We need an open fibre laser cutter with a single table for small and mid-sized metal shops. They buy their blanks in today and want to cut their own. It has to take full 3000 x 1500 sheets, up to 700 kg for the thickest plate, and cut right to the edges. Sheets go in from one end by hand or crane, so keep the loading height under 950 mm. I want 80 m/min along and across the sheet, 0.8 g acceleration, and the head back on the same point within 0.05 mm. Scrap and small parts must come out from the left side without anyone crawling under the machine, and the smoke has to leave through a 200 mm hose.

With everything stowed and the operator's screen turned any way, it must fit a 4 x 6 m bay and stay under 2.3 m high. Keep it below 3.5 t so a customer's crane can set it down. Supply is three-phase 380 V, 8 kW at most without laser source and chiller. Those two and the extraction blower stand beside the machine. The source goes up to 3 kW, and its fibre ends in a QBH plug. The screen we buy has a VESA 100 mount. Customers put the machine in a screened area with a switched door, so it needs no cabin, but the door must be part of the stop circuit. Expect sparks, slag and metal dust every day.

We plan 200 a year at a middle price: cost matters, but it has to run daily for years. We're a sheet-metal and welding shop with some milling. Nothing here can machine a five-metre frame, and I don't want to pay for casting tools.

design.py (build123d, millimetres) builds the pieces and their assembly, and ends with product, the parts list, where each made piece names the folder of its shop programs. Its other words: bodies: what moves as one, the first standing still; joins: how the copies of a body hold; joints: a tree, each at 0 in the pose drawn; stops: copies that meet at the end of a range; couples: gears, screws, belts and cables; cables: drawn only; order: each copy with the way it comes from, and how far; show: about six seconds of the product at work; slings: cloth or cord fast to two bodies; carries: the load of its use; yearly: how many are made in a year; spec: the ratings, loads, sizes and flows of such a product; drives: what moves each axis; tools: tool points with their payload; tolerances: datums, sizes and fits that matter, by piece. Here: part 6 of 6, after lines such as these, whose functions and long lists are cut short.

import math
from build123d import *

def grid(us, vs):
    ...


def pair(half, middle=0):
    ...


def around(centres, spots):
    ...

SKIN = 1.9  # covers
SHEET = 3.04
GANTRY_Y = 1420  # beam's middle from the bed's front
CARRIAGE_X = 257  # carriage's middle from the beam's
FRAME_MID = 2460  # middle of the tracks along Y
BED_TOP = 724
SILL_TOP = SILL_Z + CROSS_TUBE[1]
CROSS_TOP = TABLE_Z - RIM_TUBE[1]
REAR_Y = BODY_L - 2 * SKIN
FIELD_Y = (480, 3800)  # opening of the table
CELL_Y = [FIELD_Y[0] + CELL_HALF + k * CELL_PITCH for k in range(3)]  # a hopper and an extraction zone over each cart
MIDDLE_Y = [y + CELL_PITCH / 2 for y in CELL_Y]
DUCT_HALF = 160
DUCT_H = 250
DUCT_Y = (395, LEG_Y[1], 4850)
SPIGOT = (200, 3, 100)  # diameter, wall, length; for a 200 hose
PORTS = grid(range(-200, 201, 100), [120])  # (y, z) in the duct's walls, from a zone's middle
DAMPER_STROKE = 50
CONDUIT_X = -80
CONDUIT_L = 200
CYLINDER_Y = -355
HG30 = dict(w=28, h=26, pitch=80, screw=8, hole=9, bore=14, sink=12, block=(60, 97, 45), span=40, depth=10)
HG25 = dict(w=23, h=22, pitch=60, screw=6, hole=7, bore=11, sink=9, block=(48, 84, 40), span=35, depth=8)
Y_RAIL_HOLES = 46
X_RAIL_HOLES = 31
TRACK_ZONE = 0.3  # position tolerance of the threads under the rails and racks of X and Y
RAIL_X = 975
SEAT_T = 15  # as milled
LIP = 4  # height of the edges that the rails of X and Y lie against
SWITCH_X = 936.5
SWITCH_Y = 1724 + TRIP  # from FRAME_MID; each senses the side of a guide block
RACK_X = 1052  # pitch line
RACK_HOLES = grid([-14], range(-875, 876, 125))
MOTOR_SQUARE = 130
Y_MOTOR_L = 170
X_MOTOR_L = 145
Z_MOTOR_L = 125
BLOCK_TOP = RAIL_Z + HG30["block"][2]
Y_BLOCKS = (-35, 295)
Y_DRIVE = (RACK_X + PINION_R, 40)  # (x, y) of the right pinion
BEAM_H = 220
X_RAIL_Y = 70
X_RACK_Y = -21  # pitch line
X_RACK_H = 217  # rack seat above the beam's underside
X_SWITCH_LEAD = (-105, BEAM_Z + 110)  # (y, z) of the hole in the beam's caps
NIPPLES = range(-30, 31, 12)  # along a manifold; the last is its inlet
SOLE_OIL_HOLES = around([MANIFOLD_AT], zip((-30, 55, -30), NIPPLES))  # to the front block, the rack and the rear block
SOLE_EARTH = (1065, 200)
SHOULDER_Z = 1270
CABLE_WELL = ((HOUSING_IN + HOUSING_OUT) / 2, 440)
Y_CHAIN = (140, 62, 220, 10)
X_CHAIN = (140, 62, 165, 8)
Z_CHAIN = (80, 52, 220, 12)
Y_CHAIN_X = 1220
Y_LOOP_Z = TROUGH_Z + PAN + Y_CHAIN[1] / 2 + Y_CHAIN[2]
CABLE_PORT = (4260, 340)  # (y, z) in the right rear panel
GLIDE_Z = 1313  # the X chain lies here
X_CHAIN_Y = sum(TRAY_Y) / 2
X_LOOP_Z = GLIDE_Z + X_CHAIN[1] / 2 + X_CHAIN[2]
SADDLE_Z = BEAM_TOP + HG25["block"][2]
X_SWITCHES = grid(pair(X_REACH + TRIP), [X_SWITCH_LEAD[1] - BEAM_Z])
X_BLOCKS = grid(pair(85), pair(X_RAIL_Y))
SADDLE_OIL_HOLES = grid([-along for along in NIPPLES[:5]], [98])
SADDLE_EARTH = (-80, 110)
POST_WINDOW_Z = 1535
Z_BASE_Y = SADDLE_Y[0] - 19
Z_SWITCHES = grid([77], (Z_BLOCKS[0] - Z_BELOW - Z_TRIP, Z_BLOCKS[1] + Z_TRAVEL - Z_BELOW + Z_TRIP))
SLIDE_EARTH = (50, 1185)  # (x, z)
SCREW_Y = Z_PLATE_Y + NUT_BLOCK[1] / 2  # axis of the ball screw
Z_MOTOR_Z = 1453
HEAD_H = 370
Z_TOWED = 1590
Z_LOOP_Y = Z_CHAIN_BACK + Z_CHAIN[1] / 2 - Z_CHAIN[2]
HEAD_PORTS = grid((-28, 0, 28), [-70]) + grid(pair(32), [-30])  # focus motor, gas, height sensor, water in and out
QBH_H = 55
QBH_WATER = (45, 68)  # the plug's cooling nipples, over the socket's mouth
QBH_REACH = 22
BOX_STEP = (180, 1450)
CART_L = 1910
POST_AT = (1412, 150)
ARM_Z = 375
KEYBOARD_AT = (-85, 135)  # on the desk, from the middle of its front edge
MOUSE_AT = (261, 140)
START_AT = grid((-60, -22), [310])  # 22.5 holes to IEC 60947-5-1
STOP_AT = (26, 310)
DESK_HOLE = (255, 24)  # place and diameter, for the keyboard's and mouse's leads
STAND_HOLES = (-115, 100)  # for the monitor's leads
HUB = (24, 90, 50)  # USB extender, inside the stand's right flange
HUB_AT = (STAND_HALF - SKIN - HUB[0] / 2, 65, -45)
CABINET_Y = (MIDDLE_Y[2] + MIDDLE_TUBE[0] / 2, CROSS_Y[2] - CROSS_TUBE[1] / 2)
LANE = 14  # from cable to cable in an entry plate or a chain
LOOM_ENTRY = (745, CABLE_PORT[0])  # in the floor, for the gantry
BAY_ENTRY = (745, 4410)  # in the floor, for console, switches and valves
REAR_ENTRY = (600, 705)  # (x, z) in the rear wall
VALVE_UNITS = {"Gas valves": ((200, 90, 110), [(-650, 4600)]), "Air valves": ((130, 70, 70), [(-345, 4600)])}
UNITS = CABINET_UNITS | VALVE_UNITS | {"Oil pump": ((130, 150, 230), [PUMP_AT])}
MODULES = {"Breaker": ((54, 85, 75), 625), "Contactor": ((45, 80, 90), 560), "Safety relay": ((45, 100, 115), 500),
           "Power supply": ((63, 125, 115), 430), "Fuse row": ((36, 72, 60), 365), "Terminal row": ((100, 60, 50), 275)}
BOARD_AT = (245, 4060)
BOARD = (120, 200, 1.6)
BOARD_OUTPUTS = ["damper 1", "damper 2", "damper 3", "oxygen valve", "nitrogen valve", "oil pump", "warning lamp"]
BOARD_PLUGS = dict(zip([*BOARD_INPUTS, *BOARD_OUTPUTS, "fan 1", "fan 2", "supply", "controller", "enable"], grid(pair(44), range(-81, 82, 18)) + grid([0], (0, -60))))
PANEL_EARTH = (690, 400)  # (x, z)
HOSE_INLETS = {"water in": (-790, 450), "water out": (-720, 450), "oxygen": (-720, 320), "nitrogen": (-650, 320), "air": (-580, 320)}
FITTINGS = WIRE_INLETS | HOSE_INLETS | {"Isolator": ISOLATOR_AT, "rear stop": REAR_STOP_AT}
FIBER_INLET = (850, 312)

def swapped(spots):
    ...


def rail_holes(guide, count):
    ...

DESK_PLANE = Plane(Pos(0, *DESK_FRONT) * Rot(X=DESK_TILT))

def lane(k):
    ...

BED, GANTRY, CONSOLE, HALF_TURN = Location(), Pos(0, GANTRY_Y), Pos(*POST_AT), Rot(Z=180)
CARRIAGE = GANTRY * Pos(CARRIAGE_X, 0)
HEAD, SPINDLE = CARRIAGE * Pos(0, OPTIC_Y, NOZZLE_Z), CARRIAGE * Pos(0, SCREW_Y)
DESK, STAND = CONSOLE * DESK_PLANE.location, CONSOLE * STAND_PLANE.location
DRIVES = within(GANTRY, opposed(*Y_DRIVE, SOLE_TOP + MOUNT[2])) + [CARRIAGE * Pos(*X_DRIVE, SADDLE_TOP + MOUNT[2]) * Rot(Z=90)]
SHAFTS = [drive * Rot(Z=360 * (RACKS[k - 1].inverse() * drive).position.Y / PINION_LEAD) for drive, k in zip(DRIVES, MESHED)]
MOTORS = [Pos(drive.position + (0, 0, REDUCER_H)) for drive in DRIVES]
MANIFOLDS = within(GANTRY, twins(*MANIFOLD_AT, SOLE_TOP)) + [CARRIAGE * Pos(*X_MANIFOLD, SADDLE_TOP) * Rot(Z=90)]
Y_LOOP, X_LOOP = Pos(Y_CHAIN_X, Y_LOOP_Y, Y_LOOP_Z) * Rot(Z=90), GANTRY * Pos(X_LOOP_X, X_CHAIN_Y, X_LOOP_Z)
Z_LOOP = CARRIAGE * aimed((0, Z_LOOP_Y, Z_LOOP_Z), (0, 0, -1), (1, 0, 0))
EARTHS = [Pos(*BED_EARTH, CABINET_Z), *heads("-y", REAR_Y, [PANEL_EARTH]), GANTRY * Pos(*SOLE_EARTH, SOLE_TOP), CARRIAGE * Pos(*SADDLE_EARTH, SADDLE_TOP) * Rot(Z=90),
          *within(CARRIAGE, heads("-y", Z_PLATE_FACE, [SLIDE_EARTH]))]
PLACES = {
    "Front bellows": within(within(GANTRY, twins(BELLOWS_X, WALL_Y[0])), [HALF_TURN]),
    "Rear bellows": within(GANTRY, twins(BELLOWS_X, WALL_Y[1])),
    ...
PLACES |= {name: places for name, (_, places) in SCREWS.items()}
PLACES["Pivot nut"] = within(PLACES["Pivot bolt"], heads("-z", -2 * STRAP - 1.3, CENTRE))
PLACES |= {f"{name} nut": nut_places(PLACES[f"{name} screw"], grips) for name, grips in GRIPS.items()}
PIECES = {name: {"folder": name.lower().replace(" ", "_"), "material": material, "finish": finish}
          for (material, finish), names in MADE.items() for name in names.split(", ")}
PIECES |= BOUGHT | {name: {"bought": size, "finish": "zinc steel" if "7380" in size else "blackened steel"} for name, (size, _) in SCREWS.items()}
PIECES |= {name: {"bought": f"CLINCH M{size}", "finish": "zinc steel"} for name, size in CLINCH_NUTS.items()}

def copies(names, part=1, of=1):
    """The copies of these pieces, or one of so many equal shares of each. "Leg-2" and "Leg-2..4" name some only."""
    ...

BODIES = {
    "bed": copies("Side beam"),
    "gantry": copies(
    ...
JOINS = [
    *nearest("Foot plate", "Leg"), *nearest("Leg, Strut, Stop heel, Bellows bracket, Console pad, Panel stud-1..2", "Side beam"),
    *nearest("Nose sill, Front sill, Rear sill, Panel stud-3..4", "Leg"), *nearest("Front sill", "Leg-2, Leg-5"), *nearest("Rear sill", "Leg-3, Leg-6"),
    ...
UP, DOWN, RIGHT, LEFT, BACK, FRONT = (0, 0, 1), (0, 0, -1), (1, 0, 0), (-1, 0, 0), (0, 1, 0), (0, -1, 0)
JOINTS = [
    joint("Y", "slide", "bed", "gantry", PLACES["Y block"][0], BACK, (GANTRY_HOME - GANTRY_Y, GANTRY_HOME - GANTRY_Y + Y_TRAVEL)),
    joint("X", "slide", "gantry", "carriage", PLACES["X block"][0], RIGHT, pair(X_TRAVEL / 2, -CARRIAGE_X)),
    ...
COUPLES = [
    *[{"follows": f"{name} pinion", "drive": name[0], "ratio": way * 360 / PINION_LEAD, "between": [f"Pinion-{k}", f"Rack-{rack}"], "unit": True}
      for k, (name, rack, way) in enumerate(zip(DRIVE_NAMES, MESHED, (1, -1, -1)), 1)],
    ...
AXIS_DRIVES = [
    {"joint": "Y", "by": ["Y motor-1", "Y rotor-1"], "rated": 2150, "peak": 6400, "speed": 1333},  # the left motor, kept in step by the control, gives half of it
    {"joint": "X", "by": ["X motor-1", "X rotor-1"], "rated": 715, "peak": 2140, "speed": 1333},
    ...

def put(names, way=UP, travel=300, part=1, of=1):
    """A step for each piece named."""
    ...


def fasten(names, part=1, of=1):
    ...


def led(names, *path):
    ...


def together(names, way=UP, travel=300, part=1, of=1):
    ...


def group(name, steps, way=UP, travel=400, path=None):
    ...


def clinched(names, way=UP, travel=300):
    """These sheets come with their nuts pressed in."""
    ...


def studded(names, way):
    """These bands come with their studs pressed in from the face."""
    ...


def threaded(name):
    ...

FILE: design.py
def drive_steps(k):
    """The pinion is lowered beside its rack and drawn into mesh by the jack screw."""
    bench = [*together("Reducer case, Reducer output, Reducer input", UP, 200, k, 3), *put("Reducer plate", DOWN, 100, k, 3), *fasten("Reducer screw", k, 3),
             *put("Key", tuple(Plane(SHAFTS[k - 1]).x_dir), 30, k, 3), *put("Pinion, Pinion washer", DOWN, 60, k, 3), *fasten("Pinion screw", k, 3)]
    motor = ("Y motor-1, Y rotor-1", "Y motor-2, Y rotor-2", "X motor, X rotor")[k - 1]
    return [*group(f"drive {k}", bench, path=[tuple(Plane(DRIVES[k - 1]).x_dir * 5), (0, 0, 500)]),
            *put("Jack screw", None, 200, k, 3), *fasten("Mount screw", k, 3), *together(motor), *fasten("Motor screw", k, 3)]


def seat_steps(k, side):
    bench = [*put(f"{side} sole"), *put("Seat web, Seat rib, Seat crown", UP, 250, k, 2), *put("Striker", DOWN, 60, k, 2), *clinched(f"{side} pinion guard", DOWN)]
    return group(f"end seat {k}", bench)


def housing_steps(k, side, out, inward):
    loop = put("Loop", UP, 80, k, 2) + put("Loop bar", BACK, 80, k, 2) + put("Housing front", FRONT, 80, k, 2)
    bench = [*put(side), *clinched(f"Housing back-{k}", BACK, 400), *put(f"Wall cleat-{k + 2}, Lid strap, Loop strap, Housing frame", inward, 200, k, 2),
             *group(f"loop {k}", loop, FRONT, 80), *fasten("Loop screw", k, 2)]
    return group(side.lower(), bench, out)


def cart_steps(k):
    handle = [*put("Yoke", UP, 100, k, 3), *put("Handle", (-1, 0, -0.17), 40, k, 3), *put("Grip", LEFT, 40, k, 3), *put("Grip plug", None, 20, k, 3)]
    bench = [*put("Cart end, Cart runner", UP, 150, k, 3), *clinched(f"Cart pan-{k}"), *put("Cart lug", LEFT, 60, k, 3), *group(f"handle {k}", handle, LEFT, 80),
             *fasten("Pivot bolt", k, 3), *put("Pivot nut", None, 20, k, 3),
             *[step for n in range(4 * k - 3, 4 * k + 1) for step in together("Castor fork, Castor wheel", DOWN, 60, n, 12)], *fasten("Castor screw", k, 3)]
    return group(f"cart {k}", bench, LEFT, CART_L + 100)


def damper_steps(k):
    bench = [*clinched(f"Duct hatch-{k}"), *together("Damper cylinder, Damper piston", UP, 80, k, 3), *fasten("Cylinder screw", k, 3)]
    return [*group(f"hatch {k}", bench), *put("Damper bush", UP, 300, k, 3), *fasten("Hatch screw", k, 3),
            *put("Damper", UP, 500, k, 3), *fasten("Piston screw", k, 3), *put("Duct roof", UP, 300, k, 3)]

ORDER = [
    # The bed is welded and painted
    *put("Foot plate, Leg, Nose sill, Front sill, Rear sill, Cross member-1..5, Strut", UP, 600), *clinched("Front duct, Rear duct", UP, 600),
    *put("Duct floor, Zone floor, Trough arm", DOWN), *put("Duct cap, Duct outlet, Air conduit, Roof gable, Cart stop", UP, 600), *clinched("Valve floor", UP, 600),
    *put("Spigot", BACK), *put("Side beam, Cross member-6..8, Middle member, Hopper end, Hopper side", UP, 700), *put("Notch plate, Cart hood, Cart guide", DOWN),
    *put("Ridge seat, Table post, Table bar, Table side, Table end, Front carrier, Rear carrier", UP, 700),
    *group("cabinet", [*clinched("Electrics floor"), *clinched("Left cabinet side", LEFT), *put("Right cabinet side", RIGHT), *put("Cabinet rim")]),
    *clinched(", ".join(copies("Ledge bearer, Deck bearer"))), *put("Stop heel, Bellows bracket"),
    *put("Panel rail-1..2, Console pad", RIGHT), *put("Panel rail-3..4", LEFT), *put("Front rail", FRONT), *put("Panel stud, Console boss", None, 80),
    *[step for k in range(1, 7) for step in group(f"foot {k}", put("Levelling foot, Foot nut", UP, 80, k, 6), DOWN, 80)],
    *[step for k in (1, 2, 3) for step in damper_steps(k)], *put("Ridge cap"), *put("Cart bumper", None, 10),
    *put("Entry plate", None, 10), *put("Filter fan", None, 60), *led("Fan screw-1..4", (0, 0, -100), (0, 500, 0)), *fasten("Fan screw-5..8"),
    # The seats are set in one plane and line by level and laser, within 0.02, on the standing bed
    *[step for k in (1, 2, 3, 4) for step in group(f"rail seat {k}", put("Rail seat", UP, 50, k, 4) + fasten("Seat set screw", k, 4))], *fasten("Seat screw"),
    *[{"put": [copy], "in_place": "poured"} for copy in copies("Grout")],
    # Slats and Y tracks
    *put("Slat, Y rail, Rail clamp-1..24"), *fasten("Clamp screw-1..24, Y rail screw"), *put("Rack-1, Rack-2, Rack-3, Rack-4"), *fasten("Y rack screw"),
    *[step for blocks, y in zip(("Y block-2, Y block-4", "Y block-1, Y block-3"), Y_BLOCKS[::-1]) for step in led(blocks, (0, 500 - GANTRY_Y - y, 0), (0, 0, 200))],
    *put("Stop block, Limit switch-1..4"), *fasten("Stop screw, Switch screw-1..8"), *put("Buffer-1..4", None, 10),
    # Side panels
    *group("left side", [*put("Left rear panel"), *put("Upper strip, Lower strip", LEFT), *put("Band strap-1..7", RIGHT), *studded("Pointed band, Side band", LEFT),
                         *put("Band nut-1..14", None, 15), *put("Side trim, Point trim-1, Point trim-2", LEFT)], LEFT),
    *put("Right front panel", RIGHT), *clinched("Right rear panel", RIGHT), *fasten("Side panel screw"), *put("Port grommet", None, 10),
    # End seats, and the beam with its tracks
    *seat_steps(1, "Right"), *seat_steps(2, "Left"),
    *fasten("Y block screw"), *put("Jack block-1..2, Oil manifold-1..2"), *fasten("Jack block screw-1..4, Manifold screw-1..4"),
    *led("Right end wall-1, Left end wall-1", (0, -40, 0), (0, 0, 400)), *put("Right end wall-2, Left end wall-2"), *fasten("Wall screw"),
    *clinched("Tow bracket", RIGHT), *put("Earth lug-3"), *fasten("Tow screw, Earth screw-3"),
    *drive_steps(1), *drive_steps(2),
    *[step for k, side, out in ((1, "Right", 1), (2, "Left", -1)) for step in group(
        f"plinth {k}", put(f"{side} plinth, Wall cleat-{k}", (out, 0, 0)), path=[(-25 * out, 0, 0), (0, 0, 70), (-100 * out, 0, 0), (0, 0, 400)])],
    *fasten("Plinth screw"),
    *group("beam", [*put("Beam, X rail, Rail clamp-25..32, Rack-5"), *fasten("Clamp screw-25..32, X rail screw, X rack screw"), *put("X block-1..2, X block-3..4", RIGHT, 1000),
                    *put("Beam cap-1", RIGHT), *put("Beam cap-2", LEFT), *put("Beam grommet", None, 12),
                    *fasten("Beam cap screw"), *put("Spark apron", DOWN), *fasten("Apron screw"),
                    *put("Limit switch-5..6", FRONT), *fasten("Switch screw-9..12"), *put("Tray arm", BACK), *fasten("Tray arm screw")]),
    *fasten("Beam bolt"), *put("Beam pin", None, 35), *put("Buffer post", FRONT), *fasten("Buffer post screw"), *put("Buffer-5..6", None, 12),
    # Carriage, with the Z module built on the bench
    *group("saddle", put("Saddle, Gusset") + fasten("Gusset screw-1..4") + put("Saddle pin", None, 20)), *fasten("X block screw"),
    *put("Jack block-3, Oil manifold-3, Earth lug-4"), *fasten("Jack block screw-5..6, Manifold screw-5..6, Earth screw-4"), *drive_steps(3),
    *group("Z module", [
        *put("Z base"), *put("Z rail", FRONT), *fasten("Z rail screw"), *put("Z block-2, Z block-4, Z block-1, Z block-3", DOWN),
        *group("spindle", [
            *together("Ball screw, Ball nut"), *put("Nut block", DOWN), *fasten("Ball nut screw"), *together("Tail bearing outer, Tail bearing inner", DOWN),
            *group("tail block", put("Tail block, Z stop-1..2"), DOWN), *group("thrust block", put("Thrust block") + put("Z stop-3..4", DOWN)),
            *together("Thrust bearing outer-1, Thrust bearing inner-1"), *together("Thrust bearing outer-2, Thrust bearing inner-2"),
            *put("Bearing cap"), *fasten("Bearing cap screw"), *put("Bearing spacer, Lock nut, Coupling")], FRONT),
        *put("Motor shelf", FRONT), *fasten("Bearing block screw"), *together("Z motor, Z rotor"), *fasten("Z motor screw"),
        *put("Limit switch-7..8", FRONT), *fasten("Switch screw-13..16"),
        *group("slide", [*put("Z plate"), *put("Riser pin, Head pin, Diamond pin", None, 15), *put("Riser", BACK, 30)], FRONT), *fasten("Z block screw, Nut block screw")], FRONT),
    *fasten("Z base bolt, Gusset screw-5..8"), *put("Mast block, Earth lug-5", FRONT), *clinched("Chain mast", FRONT), *fasten("Mast screw, Earth screw-5"),
    *clinched("Chain post", (0, 1, 0.4)), *fasten("Post screw"), *put("Post grommet", None, 10),
    *together("Head body, Lens cell, Lens, Window drawer, Lock ring, Ceramic ring, Nozzle", FRONT), *fasten("Head screw"),
    {"put": ["Fiber plug-1"], "turn": {"at": tuple(HEAD.position), "axis": UP, "angle": 90}, "from": UP, "travel": 40},
    *clinched("Carriage cheek-1, Carriage cheek-2", UP, 700), *fasten("Cheek screw"), *put("Left bellows, Right bellows", (0, -1, 0.6), 500), *fasten("X bellows screw"),
    # Rear bay
    *put("Trough-1", RIGHT), *clinched("Trough-2, Pump tray", RIGHT), *fasten("Trough screw"),
    *put(", ".join(UNITS) + ", DIN rail, Board spacer, Terminal board, Earth lug-1, Earth screw-1, Unit screw, DIN screw, Board screw, " + ", ".join(MODULES), UP, 600),
    # Skin
    *put("Front bellows, Rear bellows", UP, 100), *fasten("Y bellows screw"),
    *[step for k in (1, 2) for step in group(f"visor {k}", put("Visor, Visor cheek", UP, 50, k, 2), FRONT, 200)], *put("Wiper", UP, 100), *fasten("Visor screw"),
    *group("front", [*put("Front panel"), *put("Reveal, Band strap-10..14", BACK), *put("Upper corner, Lower corner", FRONT), *put("Band strap-8..9", RIGHT, 100),
                     *put("Left cap, Right cap"), *studded("Corner band", LEFT), *studded("Front band, End band", FRONT), *put("Band nut-15..28", None, 15),
                     *put("Corner trim", (-1, -1, 0)), *put("Front trim", FRONT)], FRONT),
    *fasten("Front panel screw"),
    *group("rear", [*clinched("Rear panel"), *put("Isolator, Stop button-2, Cable gland, Guard socket, Network socket, Hose union, Fiber gland", None, 80),
                    *put("Panel nut-1..11, Fiber gland nut, Earth lug-2, Earth screw-2", None, 80)], BACK),
    *put("Service panel", BACK), *fasten("Stud screw, Service screw"),
    *[step for k in (1, 2) for step in group(f"rear cap {k}", put("Rear cap, Outer cap cheek, Inner cap cheek", UP, 150, k, 2))], *fasten("Rear cap screw"),
    *group("ledge", put("Ledge, Ledge runner")), *fasten("Ledge screw"), *put("Ball unit"), *fasten("Ball unit screw"), *group("deck", put("Deck stiffener, Deck rib, Deck")), *fasten("Deck screw"),
    *put("Cabinet gasket"), *group("cabinet lid", put("Cabinet lid, Lid handle") + fasten("Lid handle screw")), *fasten("Cabinet screw"),
    # Gantry covers and chains
    *housing_steps(1, "Right housing", RIGHT, LEFT), *housing_steps(2, "Left housing", LEFT, RIGHT), *put("Housing lid", None, 20),
    *fasten("Housing screw, Guard screw, Cleat screw, Lid screw"),
    *group("chain tray", clinched("Glide channel, Chain tray", DOWN), BACK), *fasten("Tray screw, Tray end screw"), *put("Well grommet", None, 10),
    *group("box", [*put("Box shell"), *put("Chain hood", LEFT)], UP, 800), *put("Box lid", LEFT), *fasten("Box screw-11..20"),
    *[step for axis in "YXZ" for step in threaded(f"Cable drag chain {axis}") + fasten(f"{axis} chain screw")],
    *put("Trough cover", RIGHT), *fasten("Trough cover screw"),
    *group("box cover", put("Box side") + clinched("Box back", LEFT), RIGHT), *fasten("Box screw-1..10, Back screw"),
    *group("shroud", [*put("Shroud, Shroud top"), *group("shield", put("Shield, Shield cheek, Shield chin, Shield strap", BACK) + put("Shield pane", FRONT), FRONT),
                      *fasten("Shield screw")], FRONT), *fasten("Shroud screw"),
    # Console and carts
    *group("arm", put("Arm flange, Console arm", RIGHT), RIGHT), *fasten("Arm bolt"), *put("Elbow", RIGHT), *put("Console post"),
    *together("Swivel sleeve, Swivel head"), *fasten("Socket set screw, Socket screw"),
    *group("desk", [*clinched("Cradle"), *put("Console rib-1..2", None, 40), *put("Desk, Desk rim"), *put("Monitor stand, Console rib-3..4", BACK),
                    *put("Start button, Stop button-1, Desk grommet, Stand grommet", None, 35),
                    *led("Panel nut-12..14", tuple(DESK_PLANE.z_dir * -32), (0, 0, -30), (0, -240, 0))]), *fasten("Swivel screw"),
    *together("Monitor, Screen", FRONT), *put("USB extender", BACK), *fasten("Monitor screw, Extender screw"), *put("Keyboard, Mouse"),
    *[step for k in (1, 2, 3) for step in cart_steps(k)],
]


# ---------------------------------------------------------------- cables and hoses

MAINS = (12, "#1e1e20 rubber")  # diameter, finish
POWER = (9, "#1e1e20 rubber")
ENCODER = (6.5, "#24262a rubber")
SIGNAL = (6, "#24262a rubber")
SENSOR = (3.5, "black rubber")
FIBER = (9, "#2a2a1c rubber")
GAS = (8, "black rubber")
WATER = (6, "#1c2a3c rubber")
AIR = (6, "copper")
OIL = (4, "black rubber")
EARTH = (4, "#2f4a1c rubber")
HOSE_LANES = (11, 12, 14)  # water and gas join the loom under the cabinet
OIL_LANES = (2, 18, 23)  # oil joins it at the trough's tail
BAY_WAY_Z = 511  # hoses and cables cross the bay between duct and cabinet
CABINET_WAY_Z = 768
PUMP_WAY = (4420, 440)  # (y, z)
RISER_Y = 335  # up into the right housing
BOX_WAY_X = 60  # down inside the carriage box
FIBER_R = 100  # least radius of the fiber where it lies still
CONSOLE_WAY_X = 1090
SWITCH_WAY_X = 895


def way(body, frame, *points):
    return [(body, (frame * Pos(*at[:3])).position, at[3:]) for at in map(tuple, points)]


def cable(kind, *ways):
    """Runs from corner to corner. Each is rounded to its fourth number, or to eight diameters where there is room."""
    (d, finish), corners = kind, [corner for part in ways for corner in part]
    legs = [b[1] - a[1] for a, b in zip(corners, corners[1:])]
    room = [leg.length * (0.9 if k in (0, len(legs) - 1) else 0.48) for k, leg in enumerate(legs)]
    through = [(*corners[0][:2], legs[0])]
    for k, (body, at, radius) in enumerate(corners[1:-1]):
        slant = math.tan(math.radians(legs[k].get_angle(legs[k + 1])) / 2)
        back = radius[0] * slant if radius else min(8 * d * slant, *room[k:k + 2])
        through += [(body, at - legs[k].normalized() * back, legs[k]), (body, at + legs[k + 1].normalized() * back, legs[k + 1])]
    through.append((*corners[-1][:2], legs[-1]))
    return {"d": d, "finish": finish, "through": [[body, [round(v, 1) for v in at], [round(v, 3) for v in leg.normalized()]] for body, at, leg in through]}


def socket(name, along=0, copy=0):
    """A point on top of a unit or a rail module, or a plug of the terminal board."""
    if name in BOARD_PLUGS:
        return (PLACES["Terminal board"][0] * Pos(*BOARD_PLUGS[name], BOARD[2])).position
    wide, deep, high = (UNITS | MODULES)[name][0]
    return (PLACES[name][copy] * (Pos(along, 0, high) if wide > deep else Pos(0, along, high))).position


def fitting(name, along, inward):
    """From behind a fitting of the rear panel."""
    x, z = FITTINGS[name]
    return way("bed", Pos(x + along, REAR_Y, z), (0, SKIN - (30 if name == "rear stop" else 20), 0), (0, -inward, 0))


def rise(name, along=0, copy=0):
    """From a socket or a hose union up to the cable way over it."""
    start = fitting(name, along, 190) if name in HOSE_INLETS else way("bed", BED, socket(name, along, copy))
    top = BAY_WAY_Z if name in HOSE_INLETS | VALVE_UNITS else PUMP_WAY[1] if name == "Oil pump" else CABINET_WAY_Z
    return start + way("bed", BED, (start[-1][1].X, start[-1][1].Y, top))


def from_rear(name, k, along=0):
    """From a fitting through the entry plate in the cabinet's rear wall."""
    (x, z), = around([REAR_ENTRY], [lane(k)])
    return fitting(name, along, 60) + way("bed", Pos(x, CABINET_Y[1]), (0, 45, z), (0, -50, z), (0, -50, CABINET_WAY_Z))


def from_below(k, z=BAY_WAY_Z, radius=12.5):
    """Up through the entry plate for bay and console."""
    a, s = lane(k)
    return way("bed", Pos(*BAY_ENTRY), (s, a, z, radius), (s, a, CABINET_WAY_Z))


def link(kind, start, end):
    return cable(kind, start, end[::-1])


def chain_way(body, loop, chain, across, inward):
    r = chain[2] - inward
    return way(body, loop, *[(-r, across, z, r - 1) for z in pair(r)])


def to_port(k):
    a, s = lane(k)
    return (way("bed", Pos(*LOOM_ENTRY), (s, a, BAY_WAY_Z if k in HOSE_LANES else CABINET_WAY_Z), (s, a, CABLE_PORT[1] + s))
            + way("bed", BED, (Y_CHAIN_X + a, CABLE_PORT[0] + a, CABLE_PORT[1] + s, 30)))


def to_gantry(k):
    """Into the trough and along it, round the Y chain and into the right housing."""
    a, s = lane(k)
    x = Y_CHAIN_X + a
    start = way("bed", BED, (x, *PUMP_WAY)) if k in OIL_LANES else to_port(k)
    return (start + way("bed", BED, (x, start[-1][1].Y, Y_LOOP_Z - Y_CHAIN[2] + s)) + chain_way("gantry", Y_LOOP, Y_CHAIN, -a, s)
            + way("gantry", GANTRY * Pos(0, RISER_Y + s), (x, 0, Y_LOOP_Z + Y_CHAIN[2] - s, 30), (x, 0, 890 + a, 30), (CABLE_WELL[0] + a, 0, 890 + a)))


def to_tray(k, z):
    a, s = lane(k)
    x, y = CABLE_WELL[0] + s, X_CHAIN_Y + a
    return to_gantry(k) + way("gantry", GANTRY, (CABLE_WELL[0] + a, RISER_Y + s, 1040), (x, y, 1200), (x, y, z, 30))


def to_left_housing(k, z):
    """Under the glide channel, and down the left well to z."""
    a, s = lane(k)
    under = (SHOULDER_Z + GLIDE_Z) / 2 + s / 2
    return to_tray(k, under) + way("gantry", GANTRY * Pos(-CABLE_WELL[0], X_CHAIN_Y + a), (0, 0, under, 30), (0, 0, z))


def to_carriage(k, x, z):
    """Round the X chain into the box, down to z, and toward the post at x."""
    a, s = lane(k)
    drop, top = (BOX_WAY_X - s, X_CHAIN_Y + a), X_LOOP_Z + X_CHAIN[2] - s
    return (to_tray(k, X_LOOP_Z - X_CHAIN[2] + s) + chain_way("carriage", X_LOOP, X_CHAIN, a, s)
            + way("carriage", CARRIAGE, (*drop, top), (*drop, z), (x, 270, z)))


def to_head(k, across, inward, port, z):
    under = BOX_STEP[1] + 35
    swerve = way("slide", CARRIAGE, (across, Z_LOOP_Y - Z_CHAIN[2] + inward, Z_TOWED - 70)) + way("slide", HEAD, (*port, HEAD_H + 220))
    return (to_carriage(k, across, under) + way("carriage", CARRIAGE, (across, Z_LOOP_Y + Z_CHAIN[2] - inward, under))
            + chain_way("slide", Z_LOOP, Z_CHAIN, across, inward) + swerve + way("slide", HEAD, (*port, z)))


def fiber():
    """In one length from its gland to the head, in the outer layer of the X chain."""
    (a, _), (b, s), r = lane(9), lane(7), FIBER_R
    (inlet_x, z), x, y, rise_y, well_x = FIBER_INLET, Y_CHAIN_X + a, CABLE_PORT[0] + a, RISER_Y + 25, CABLE_WELL[0] + 56
    bent = lambda body, frame, *corners: way(body, frame, *[(*at, r) for at in corners])
    low, top = pair(X_CHAIN[2] - s, X_LOOP_Z)
    return cable(FIBER, way("bed", BED, (inlet_x, REAR_Y + SKIN + 28, z)),
                 bent("bed", BED, (inlet_x, y, z), (x, y, z), (x, y - 200, z), (x, y - 500, Y_LOOP_Z - Y_CHAIN[2])), chain_way("gantry", Y_LOOP, Y_CHAIN, -a, 0),
                 bent("gantry", GANTRY, (x, rise_y, Y_LOOP_Z + Y_CHAIN[2]), (x, rise_y, 820), (well_x, rise_y, 930), (well_x, X_CHAIN_Y + b, 1170), (well_x, X_CHAIN_Y + b, low)),
                 chain_way("carriage", X_LOOP, X_CHAIN, b, s), bent("carriage", CARRIAGE, (0, X_CHAIN_Y + b, top), (0, Z_LOOP_Y + Z_CHAIN[2], 1470)),
                 chain_way("slide", Z_LOOP, Z_CHAIN, 0, 0), way("slide", HEAD, (0, 0, HEAD_H + QBH_H + 110)))


def earth_wires():
    def to_lug(k, body, z=None):
        """Down from z, and into the lug's barrel."""
        near, end = way(body, EARTHS[k], (0, 40, 2.5), (0, 18, 2.5))
        return (way(body, BED, (near[1].X, near[1].Y, z)) if z else []) + [near, end]

    gantry, high = to_gantry(7)[:-1], POST_WINDOW_Z - 25
    ends = [from_rear("mains", 6, -8)[::-1], to_lug(0, "bed", CABINET_WAY_Z),
            from_below(7)[::-1] + way("bed", Pos(PANEL_EARTH[0], REAR_Y - 190), (0, 0, BAY_WAY_Z), (0, 0, PANEL_EARTH[1] + 40)) + to_lug(1, "bed"),
            gantry + way("gantry", BED, (SOLE_EARTH[0], gantry[-1][1].Y, gantry[-1][1].Z)) + to_lug(2, "gantry", gantry[-1][1].Z),
            to_carriage(15, -30, high) + way("carriage", CARRIAGE, (-30, SADDLE_EARTH[1], high)) + to_lug(3, "carriage", high),
            to_head(8, 12, 11, (SLIDE_EARTH[0], 12), HEAD_H + 140) + to_lug(4, "slide")]
    return [cable(EARTH, rise("Terminal row", -48 + 4 * k), end) for k, end in enumerate(ends)]


def motor_socket(k, length, encoder):
    return (MOTORS[k] * Pos(0, MOTOR_SQUARE / 2 + 15, length + (17 if encoder else -60))).position


def motor_cables(encoder):
    kind, plug = (ENCODER, 40) if encoder else (POWER, -40)
    right, left, cross = (motor_socket(k, length, encoder) for k, length in enumerate((Y_MOTOR_L, Y_MOTOR_L, X_MOTOR_L)))
    inside, beside_motor = to_gantry(19 + encoder), -80 - 12 * encoder
    lift, window = Z_MOTOR_Z + Z_MOTOR_L + (17 if encoder else -60), 1518 + 12 * encoder
    step = way("carriage", CARRIAGE, (30, 118, 1550), (0, 118, cross.Z)) if encoder else []
    return [
        cable(kind, rise("Servo drive", plug, 0), inside, way("gantry", BED, (right.X, inside[-1][1].Y, right.Z), right)),
        cable(kind, rise("Servo drive", plug, 1), to_left_housing(21 + encoder, left.Z), way("gantry", BED, left)),
        cable(kind, rise("Servo drive", plug, 2), to_carriage(3 + encoder, 30 * encoder, 1550 if encoder else cross.Z), step, way("carriage", BED, cross)),
        cable(SIGNAL, rise("Z servo drive", plug), to_carriage(encoder, beside_motor + 30, window),
              way("carriage", CARRIAGE, (beside_motor + 30, 125, window), (beside_motor, 70, window), (beside_motor, -95, lift), (0, -95, lift), (0, SCREW_Y + 45, lift)))]


def switch_cables():
    found = []
    for k, (x, y) in enumerate(grid(pair(1), pair(SWITCH_Y, FRAME_MID)), 1):
        lead = [(x * (SWITCH_X - 7.5), y, BED_TOP + 3.5), (x * SWITCH_WAY_X, y, BED_TOP + 3.5, 12)]
        back = [(x * SWITCH_WAY_X, v, CROSS_TOP + 15) for v in (y, BOARD_AT[1])] if y < FIELD_Y[1] else []
        found.append(link(SENSOR, way("bed", BED, *lead, *back, (*(lead + back)[-1][:2], BAY_WAY_Z)) + from_below(7 + k), rise(f"limit {k}")))
    for k, x, trunk in ((5, -1, to_left_housing(16, 1225)), (6, 1, to_gantry(17))):
        lead = [(x * 1060, X_SWITCH_LEAD[0], 1225), (x * 1060, *X_SWITCH_LEAD), (x * (X_SWITCHES[1][0] + 7.5), *X_SWITCH_LEAD)]
        up = way("gantry", BED, (trunk[-1][1].X, trunk[-1][1].Y, 1225)) if x > 0 else []
        found.append(cable(SENSOR, rise(f"limit {k}"), trunk, up, way("gantry", GANTRY, *lead)))
    for k, (x, z) in enumerate(Z_SWITCHES):
        over, front = 1515 + 10 * k, Z_BASE_Y - 16 - 8 * k
        found.append(cable(SENSOR, rise(f"limit {7 + k}"), to_carriage(5 + k, 40, over),
                           way("carriage", CARRIAGE, (40, 130, over), (105, 60, over), (105, front, over), (105, front, z), (x + 7.5, front, z))))
    return found


def oil_lines():
    """From the pump to the three manifolds, and on to each guide block of X and Y; a rack's line ends open above it and drips.
    The Z blocks and the ball nut are greased by hand."""
    right, left, cross = ((place * Pos(0, NIPPLES[-1], 26)).position for place in MANIFOLDS)
    ends = [to_gantry(23)[:-1] + way("gantry", BED, (right.X, GANTRY_Y + RISER_Y + LANE, 939), (right.X, right.Y, 939), right),
            to_left_housing(18, 960) + way("gantry", BED, (-CABLE_WELL[0], left.Y, 960), (left.X, left.Y, 960), left),
            to_carriage(2, cross.X - CARRIAGE_X, 1512) + way("carriage", BED, (cross.X, cross.Y, 1512), cross)]
    found = [cable(OIL, rise("Oil pump", 20 * k), end) for k, end in enumerate(ends)]
    y_end, x_end, mesh = HG30["block"][1] / 2, X_BLOCKS[-1][0] - HG25["block"][1] / 2, RACK_X - 4
    under_sole = [[(RAIL_X, Y_BLOCKS[0] + y_end)], [(mesh, Y_DRIVE[1] + 40)], [(RAIL_X, Y_BLOCKS[1] - y_end)]]
    under_saddle = [[(28, X_RAIL_Y), (x_end, X_RAIL_Y)], [(28, 40), (28, -X_RAIL_Y), (x_end, -X_RAIL_Y)], [(-28, 25), (-28, X_RACK_Y)],
                    [(-34, 35), (-34, -20), (-20, -X_RAIL_Y), (-x_end, -X_RAIL_Y)], [(-18, X_RAIL_Y), (-x_end, X_RAIL_Y)]]
    for body, frame, manifold, side, spots, runs, z in (
            *[("gantry", GANTRY, MANIFOLDS[k], side, SOLE_OIL_HOLES, under_sole, BLOCK_TOP - 14) for k, side in enumerate((1, -1))],
            ("carriage", CARRIAGE, MANIFOLDS[2], 1, SADDLE_OIL_HOLES, under_saddle, SADDLE_Z - 12)):
        for along, hole, run in zip(NIPPLES, spots, runs):
            down = way(body, frame * Pos(side * hole[0], hole[1]), (0, 0, manifold.position.Z + 50), (0, 0, z, 12.5))
            found.append(cable(OIL, way(body, manifold, (0, along, 26), (0, along, 50)), down, way(body, frame, *[(side * x, y, z) for x, y in run])))
    return found


def console_cable(kind, start, k, x, y, z, frame, *end):
    """Behind the right panels, through arm, elbow, post and swivel."""
    (post_x, post_y), across = POST_AT, BAY_ENTRY[1] + lane(k)[0]
    low, out = ARM_Z - x, CONSOLE_WAY_X + y
    trunk = from_below(k, low, 30)[::-1] + way("bed", BED, (out, across, low), (out, post_y + y, low, 22), (post_x + x, post_y + y, low, 38))
    return cable(kind, start, trunk, way("console", CONSOLE, (x, y, z, 3.2 * kind[0])), way("console", frame, *end))


def to_extender(x, across):
    """Through the stand's lower hole to the USB extender."""
    low, (hub_x, hub_y, off) = STAND_HOLES[0] - 9, HUB_AT
    return [(x, low, 30), (x, low, off + across), (hub_x, low, off + across), (hub_x, hub_y - HUB[1] / 2, off + across)]


def desk_lead(x, *end):
    return cable(SENSOR, way("console", STAND, *to_extender(x, 2 * x)[:0:-1]), way("console", DESK, (x, DESK_HOLE[0], -30, 11), (x, DESK_HOLE[0], 14, 12), *end))


def cooling_hoses():
    """In series: through the head, through the fiber's plug, and back."""
    (inlet, outlet), (low, high), out = HEAD_PORTS[3:], (HEAD_H + QBH_H + z for z in QBH_WATER), QBH_REACH + 40
    return [cable(WATER, rise("water in"), to_head(11, -24, 6, inlet, HEAD_H + 18)),
            cable(WATER, way("slide", HEAD, (*outlet, HEAD_H + 18), (*outlet, HEAD_H + 40), (out, 0, low), (QBH_REACH, 0, low))),
            cable(WATER, rise("water out"), to_head(14, 24, 6, (out, 0), high), way("slide", HEAD, (QBH_REACH, 0, high)))]


def pump_cable():
    port = to_port(OIL_LANES[2])
    x, _, z = port[-1][1]
    return cable(SENSOR, rise("oil pump"), port, way("bed", BED, (x, PUMP_WAY[0] + 10, z), (x, PUMP_WAY[0] + 10, PUMP_WAY[1])), rise("Oil pump", -40)[::-1])


def damper_tubes():
    """Copper tube, through the conduits and under the roofs."""
    found, z = [], SILL_TOP + DUCT_H + 13
    for k, (zone, port) in enumerate(grid(CELL_Y, pair(30, CYLINDER_Y))):
        valve, x = socket("Air valves", (k - 2.5) * LANE), CONDUIT_X + (k - 2.5) * (AIR[0] + 1)
        found.append(cable(AIR, way("bed", BED, valve, (valve.X, valve.Y, z), (x, MIDDLE_Y[2] + CONDUIT_L, z), (x, zone + port, z, 20), (-20, zone + port, z))))
    return found


# Rails. 380 V, three phases with neutral and earth, 5 x 2.5 mm2: gland, isolator, breaker (16 A), contactor, terminal row, then by 1.5 mm2
#   to the three servo drives (3.6 A in, 5.4 A out each). 220 V, one phase, 1.5 mm2: terminal row to the Z drive (2.8 A); breaker to the
#   power supply. 24 V 10 A from the power supply to the fuse row, and by 0.75 mm2 each to computer (2.5 A, fuse 4), monitor (1 A, fuse 2),
#   height controller (1.3 A, fuse 2), safety relay with contactor coil (0.4 A, fuse 1), Z drive's brake output (0.3 A, fuse 1) and terminal
#   board (2.5 A, fuse 4). Laser source and chiller stand apart; their lines are drawn from the rear panel on. The source has the key switch.
# Y motors 1 and 2, X motor: servo drives 1 to 3, each by a 4 x 1.5 mm2 cable and an encoder cable. Z motor: the Z drive, by an encoder cable and
#   a 6 x 0.5 mm2 cable whose last pair is the brake's. The drive itself shuts the brake, over a varistor, before it lets go and when it trips.
# Focus motor and height sensor: the height controller, a cable each. Limit switches 1 to 8, left green button (start): board inputs, 3 x 0.25 mm2.
# Damper valves, gas valves, oil pump, warning lamp at the guard door: board outputs. Gas pressure: the computer's analogue output. Fans: the
#   board's fused rail. Keyboard and mouse: the USB extender on the stand, by Cat 6 to the computer, as is the network socket.
# Stop circuit: both stop buttons and the guard socket, for the door switch of the screened work area, lie in series in the safety relay's two
#   channels. At once, two contacts open the source's interlock, one the rail of the board's outputs (the gas shuts), and one tells the computer
#   (stop report) and the drives, which brake under power. After 0.5 s, with the Z brake shut, two contacts take the drives' torque and one drops
#   the contactor. Only the right green button (reset), in series with the contactor's mirror contact, closes the relay again.
# Earth: from the mains gland to the terminal row, and from there by a wire and a screw each to bed, rear panel, gantry, carriage and slide.
# Cables are tied in looms to the frame and to the chains' end brackets; the ties are left out
CABLES = [
    link(MAINS, fitting("mains", 0, 70), fitting("Isolator", -5, 70)), link(MAINS, from_rear("Isolator", 7, 5), rise("Breaker", -12)),
    link(POWER, rise("Breaker"), rise("Contactor")), link(POWER, rise("Contactor", -12), rise("Terminal row", 40)),
    link(POWER, rise("Breaker", 12), rise("Power supply", 16)), *earth_wires(),
    *[one for k, (name, copy) in enumerate([*grid(["Servo drive"], range(3)), ("Z servo drive", 0)]) for one in (
        link(POWER, rise("Terminal row", 26 - 14 * k), rise(name, 65, copy)), link(SIGNAL, rise("Computer", 100 - 20 * k), rise(name, 0, copy)))],
    link(SIGNAL, rise("Power supply"), rise("Fuse row", 20)),
    *[link(SIGNAL, rise("Fuse row", 13 - 6.5 * k), rise(*user))
      for k, user in enumerate((("Safety relay", 8), ("Computer", -110), ("Height controller", -40), ("Z servo drive", -60), ("supply",)))],
    link(SENSOR, rise("Safety relay", 16), rise("Contactor", 16)), link(SIGNAL, rise("Safety relay", -6), rise("enable")),
    link(SIGNAL, rise("Safety relay", -20), rise("Servo drive", 20, 2)), link(SENSOR, rise("Safety relay", -16), rise("stop report")),
    *[link(SIGNAL, rise("Servo drive", -20, k), rise(*after)) for k, after in enumerate((("Z servo drive", 20), ("Servo drive", 20, 0), ("Servo drive", 20, 1)))],
    link(SENSOR, rise("Safety relay"), from_rear("source", 4, 6)), link(SENSOR, rise("Safety relay", 12), from_rear("guard", 1, 4)),
    link(SENSOR, rise("Safety relay", 20), from_rear("rear stop", 8)), link(SENSOR, rise("warning lamp"), from_rear("guard", 9, -4)),
    link(SIGNAL, rise("Computer", -50), from_rear("source", 3)), link(SIGNAL, rise("Computer", 20), from_rear("network", 0)),
    link(SIGNAL, rise("Computer", -90), rise("controller")), link(SIGNAL, rise("Computer", -70), rise("Height controller", -20)),
    link(SENSOR, rise("Computer", 115), rise("Gas valves", -40) + from_below(5)),
    *[link(SENSOR, rise(plug), rise(*user) + from_below(k))
      for k, (plug, user) in enumerate(zip(BOARD_OUTPUTS, grid(["Air valves"], (-52, -46, 46)) + grid(["Gas valves"], pair(15))))],
    *[link(SENSOR, rise(f"fan {k}"), way("bed", fan, (59, 0, -45)) + way("bed", BED, at, (at.X, at.Y, CABINET_WAY_Z)))
      for k, fan in enumerate(PLACES["Filter fan"], 1) for at in [(fan * Pos(50, 0, -75)).position]],
    link(GAS, rise("oxygen"), rise("Gas valves", -70)), link(GAS, rise("nitrogen"), rise("Gas valves", 40)), link(GAS, rise("air"), rise("Air valves", 54)),
    *motor_cables(False), *motor_cables(True), *switch_cables(), pump_cable(), *oil_lines(), *damper_tubes(), fiber(), *cooling_hoses(),
    *[cable(kind, rise(*start), to_head(k, *lie, port, HEAD_H + 18)) for port, (k, lie, kind, start) in zip(HEAD_PORTS, (
        (10, (-14, -8), SIGNAL, ("Height controller", 20)), (12, (0, -12), GAS, ("Gas valves", 75)), (13, (14, -8), SIGNAL, ("Height controller", 40))))],
    *[console_cable(SIGNAL, rise(*start), k, x, 8, 1100, STAND, *[(x, STAND_HOLES[n], off) for n, off in ((0, 30), (0, -45), (1, -45), (1, 0))])
      for start, k, x in ((("Computer", -20), 16, 2), (("Fuse row", -20), 17, -5))],
    console_cable(SIGNAL, rise("Computer"), 18, 0, -9, 1086, STAND, *to_extender(0, 0)),
    desk_lead(-6, (-6, KEYBOARD_AT[1] + 85, 14)), desk_lead(6, (MOUSE_AT[0], DESK_HOLE[0], 14), (MOUSE_AT[0], MOUSE_AT[1] + 58, 14)),
    *[console_cable(SENSOR, rise(*start), k, x, 0, 1073, DESK, (*at, -62), (*at, -30))
      for start, k, x, at in zip((("start",), ("Safety relay", 4), ("Safety relay", -12)), (19, 20, 21), (-11, -5, 11), [*START_AT, STOP_AT])],
]


# ---------------------------------------------------------------- tolerances

def positions(spots, z):
    """Upright holes, from the ends of a track inward."""
    return [{"at": (x, y, z), "position": TRACK_ZONE} for x, y in sorted(spots, key=lambda spot: -max(map(abs, spot)))]


# The threads of a track are drilled through one jig of its whole length, from the rail's seat and the edge that it lies against.
# Rails and racks are ordered with their holes in a zone of 0.6, which leaves 0.1 of the room round each screw at worst.
BEAM_TRACK_HOLES = around(grid([0], pair(X_RAIL_Y)), swapped(rail_holes(HG25, X_RAIL_HOLES))) + around([(0, X_RACK_Y)], swapped(RACK_HOLES))
SEAT_TRACK_HOLES = rail_holes(HG30, Y_RAIL_HOLES // 2) + around([(RACK_X - RAIL_X, 0)], RACK_HOLES)
TOLERANCES = {
    "Beam": {"general": "ISO 2768-mK", "datums": [(HG25["pitch"] / 2, -X_RAIL_Y, BEAM_H), (0, -X_RAIL_Y - HG25["w"] / 2, BEAM_H + LIP / 2)],
             "features": positions(BEAM_TRACK_HOLES, X_RACK_H - LIP)},
    "Rail seat": {"general": "ISO 2768-mK", "datums": [(0, HG30["pitch"] / 2, SEAT_T), (-HG30["w"] / 2, 0, SEAT_T + LIP / 2)],
                  "features": positions(SEAT_TRACK_HOLES, SEAT_T / 2)},
}

product = {
    "name": "Open fiber laser cutting machine 3015",
    "yearly": 200,
    "pieces": PIECES,
    "bodies": BODIES,
    "joins": JOINS,
    "joints": JOINTS,
    "couples": COUPLES,
    "drives": AXIS_DRIVES,
    "stops": [{"joint": f"{name} {k}", "at": 0, "between": [f"{piece}-{k}", f"Cart pan-{k}"]} for name, piece in (("handle", "Yoke"), ("cart", "Cart bumper")) for k in (1, 2, 3)],
    # Bellows fold and chains roll between the two bodies that they are screwed to; none is taut within the travel
    "slings": [*[[copy, "bed", "gantry"] for copy in copies("Front bellows, Rear bellows, Cable drag chain Y")],
               *[[copy, "gantry", "carriage"] for copy in copies("Left bellows, Right bellows, Cable drag chain X")], ["Cable drag chain Z-1", "carriage", "slide"]],
    "tools": [{"on": "Nozzle-1", "at": tuple(HEAD.position), "payload_kg": 3.5}],  # the slide's rating; its real load is the head itself
    "cables": CABLES,
    "order": ORDER,
    "tolerances": TOLERANCES,
    "carries": [{"on": copies("Slat"), "newtons": 6870}],
    "show": [
        {"move": {"Z": 100, "damper 1": DAMPER_STROKE, "damper 3": DAMPER_STROKE}, "seconds": 0.4},
        {"move": {"Y": 400, "X": -50, "console": 25}, "seconds": 0.7},
        {"move": {"Z": 0, "focus": -8}, "seconds": 0.4},
        *[{"move": {"X": x, "Y": y}, "seconds": 0.45, "steady": True}
          for x, y in ((300, 400), (450, 550), (450, 1050), (300, 1200), (-50, 1200), (-200, 1050), (-200, 550), (-50, 400))],
        {"move": {"Z": 100, "focus": 8}, "seconds": 0.4},
        {"move": {"Y": 0, "X": 0, "console": 0, "damper 1": 0, "damper 3": 0}, "seconds": 0.6},
        {"move": {"Z": 0, "focus": 0}, "seconds": 0.4},
    ],
    "spec": {"grams": 3000000, "volts": 380, "watts": 8000, "mates": [["Monitor stand-1", "VESA 100"]],
             # A shut damper still passes a sixteenth, through its running gap
             "flows": [{"of": "air", "bar": 0.02, "in": [DUCT_HALF - SHEET / 2, CELL_Y[0], SILL_TOP + PORTS[0][1]],
                        "out": [0, DUCT_Y[2] + SPIGOT[2] - 5, SILL_TOP + DUCT_H / 2], "open": {"damper 1": 0}, "bore": 40}]},
}
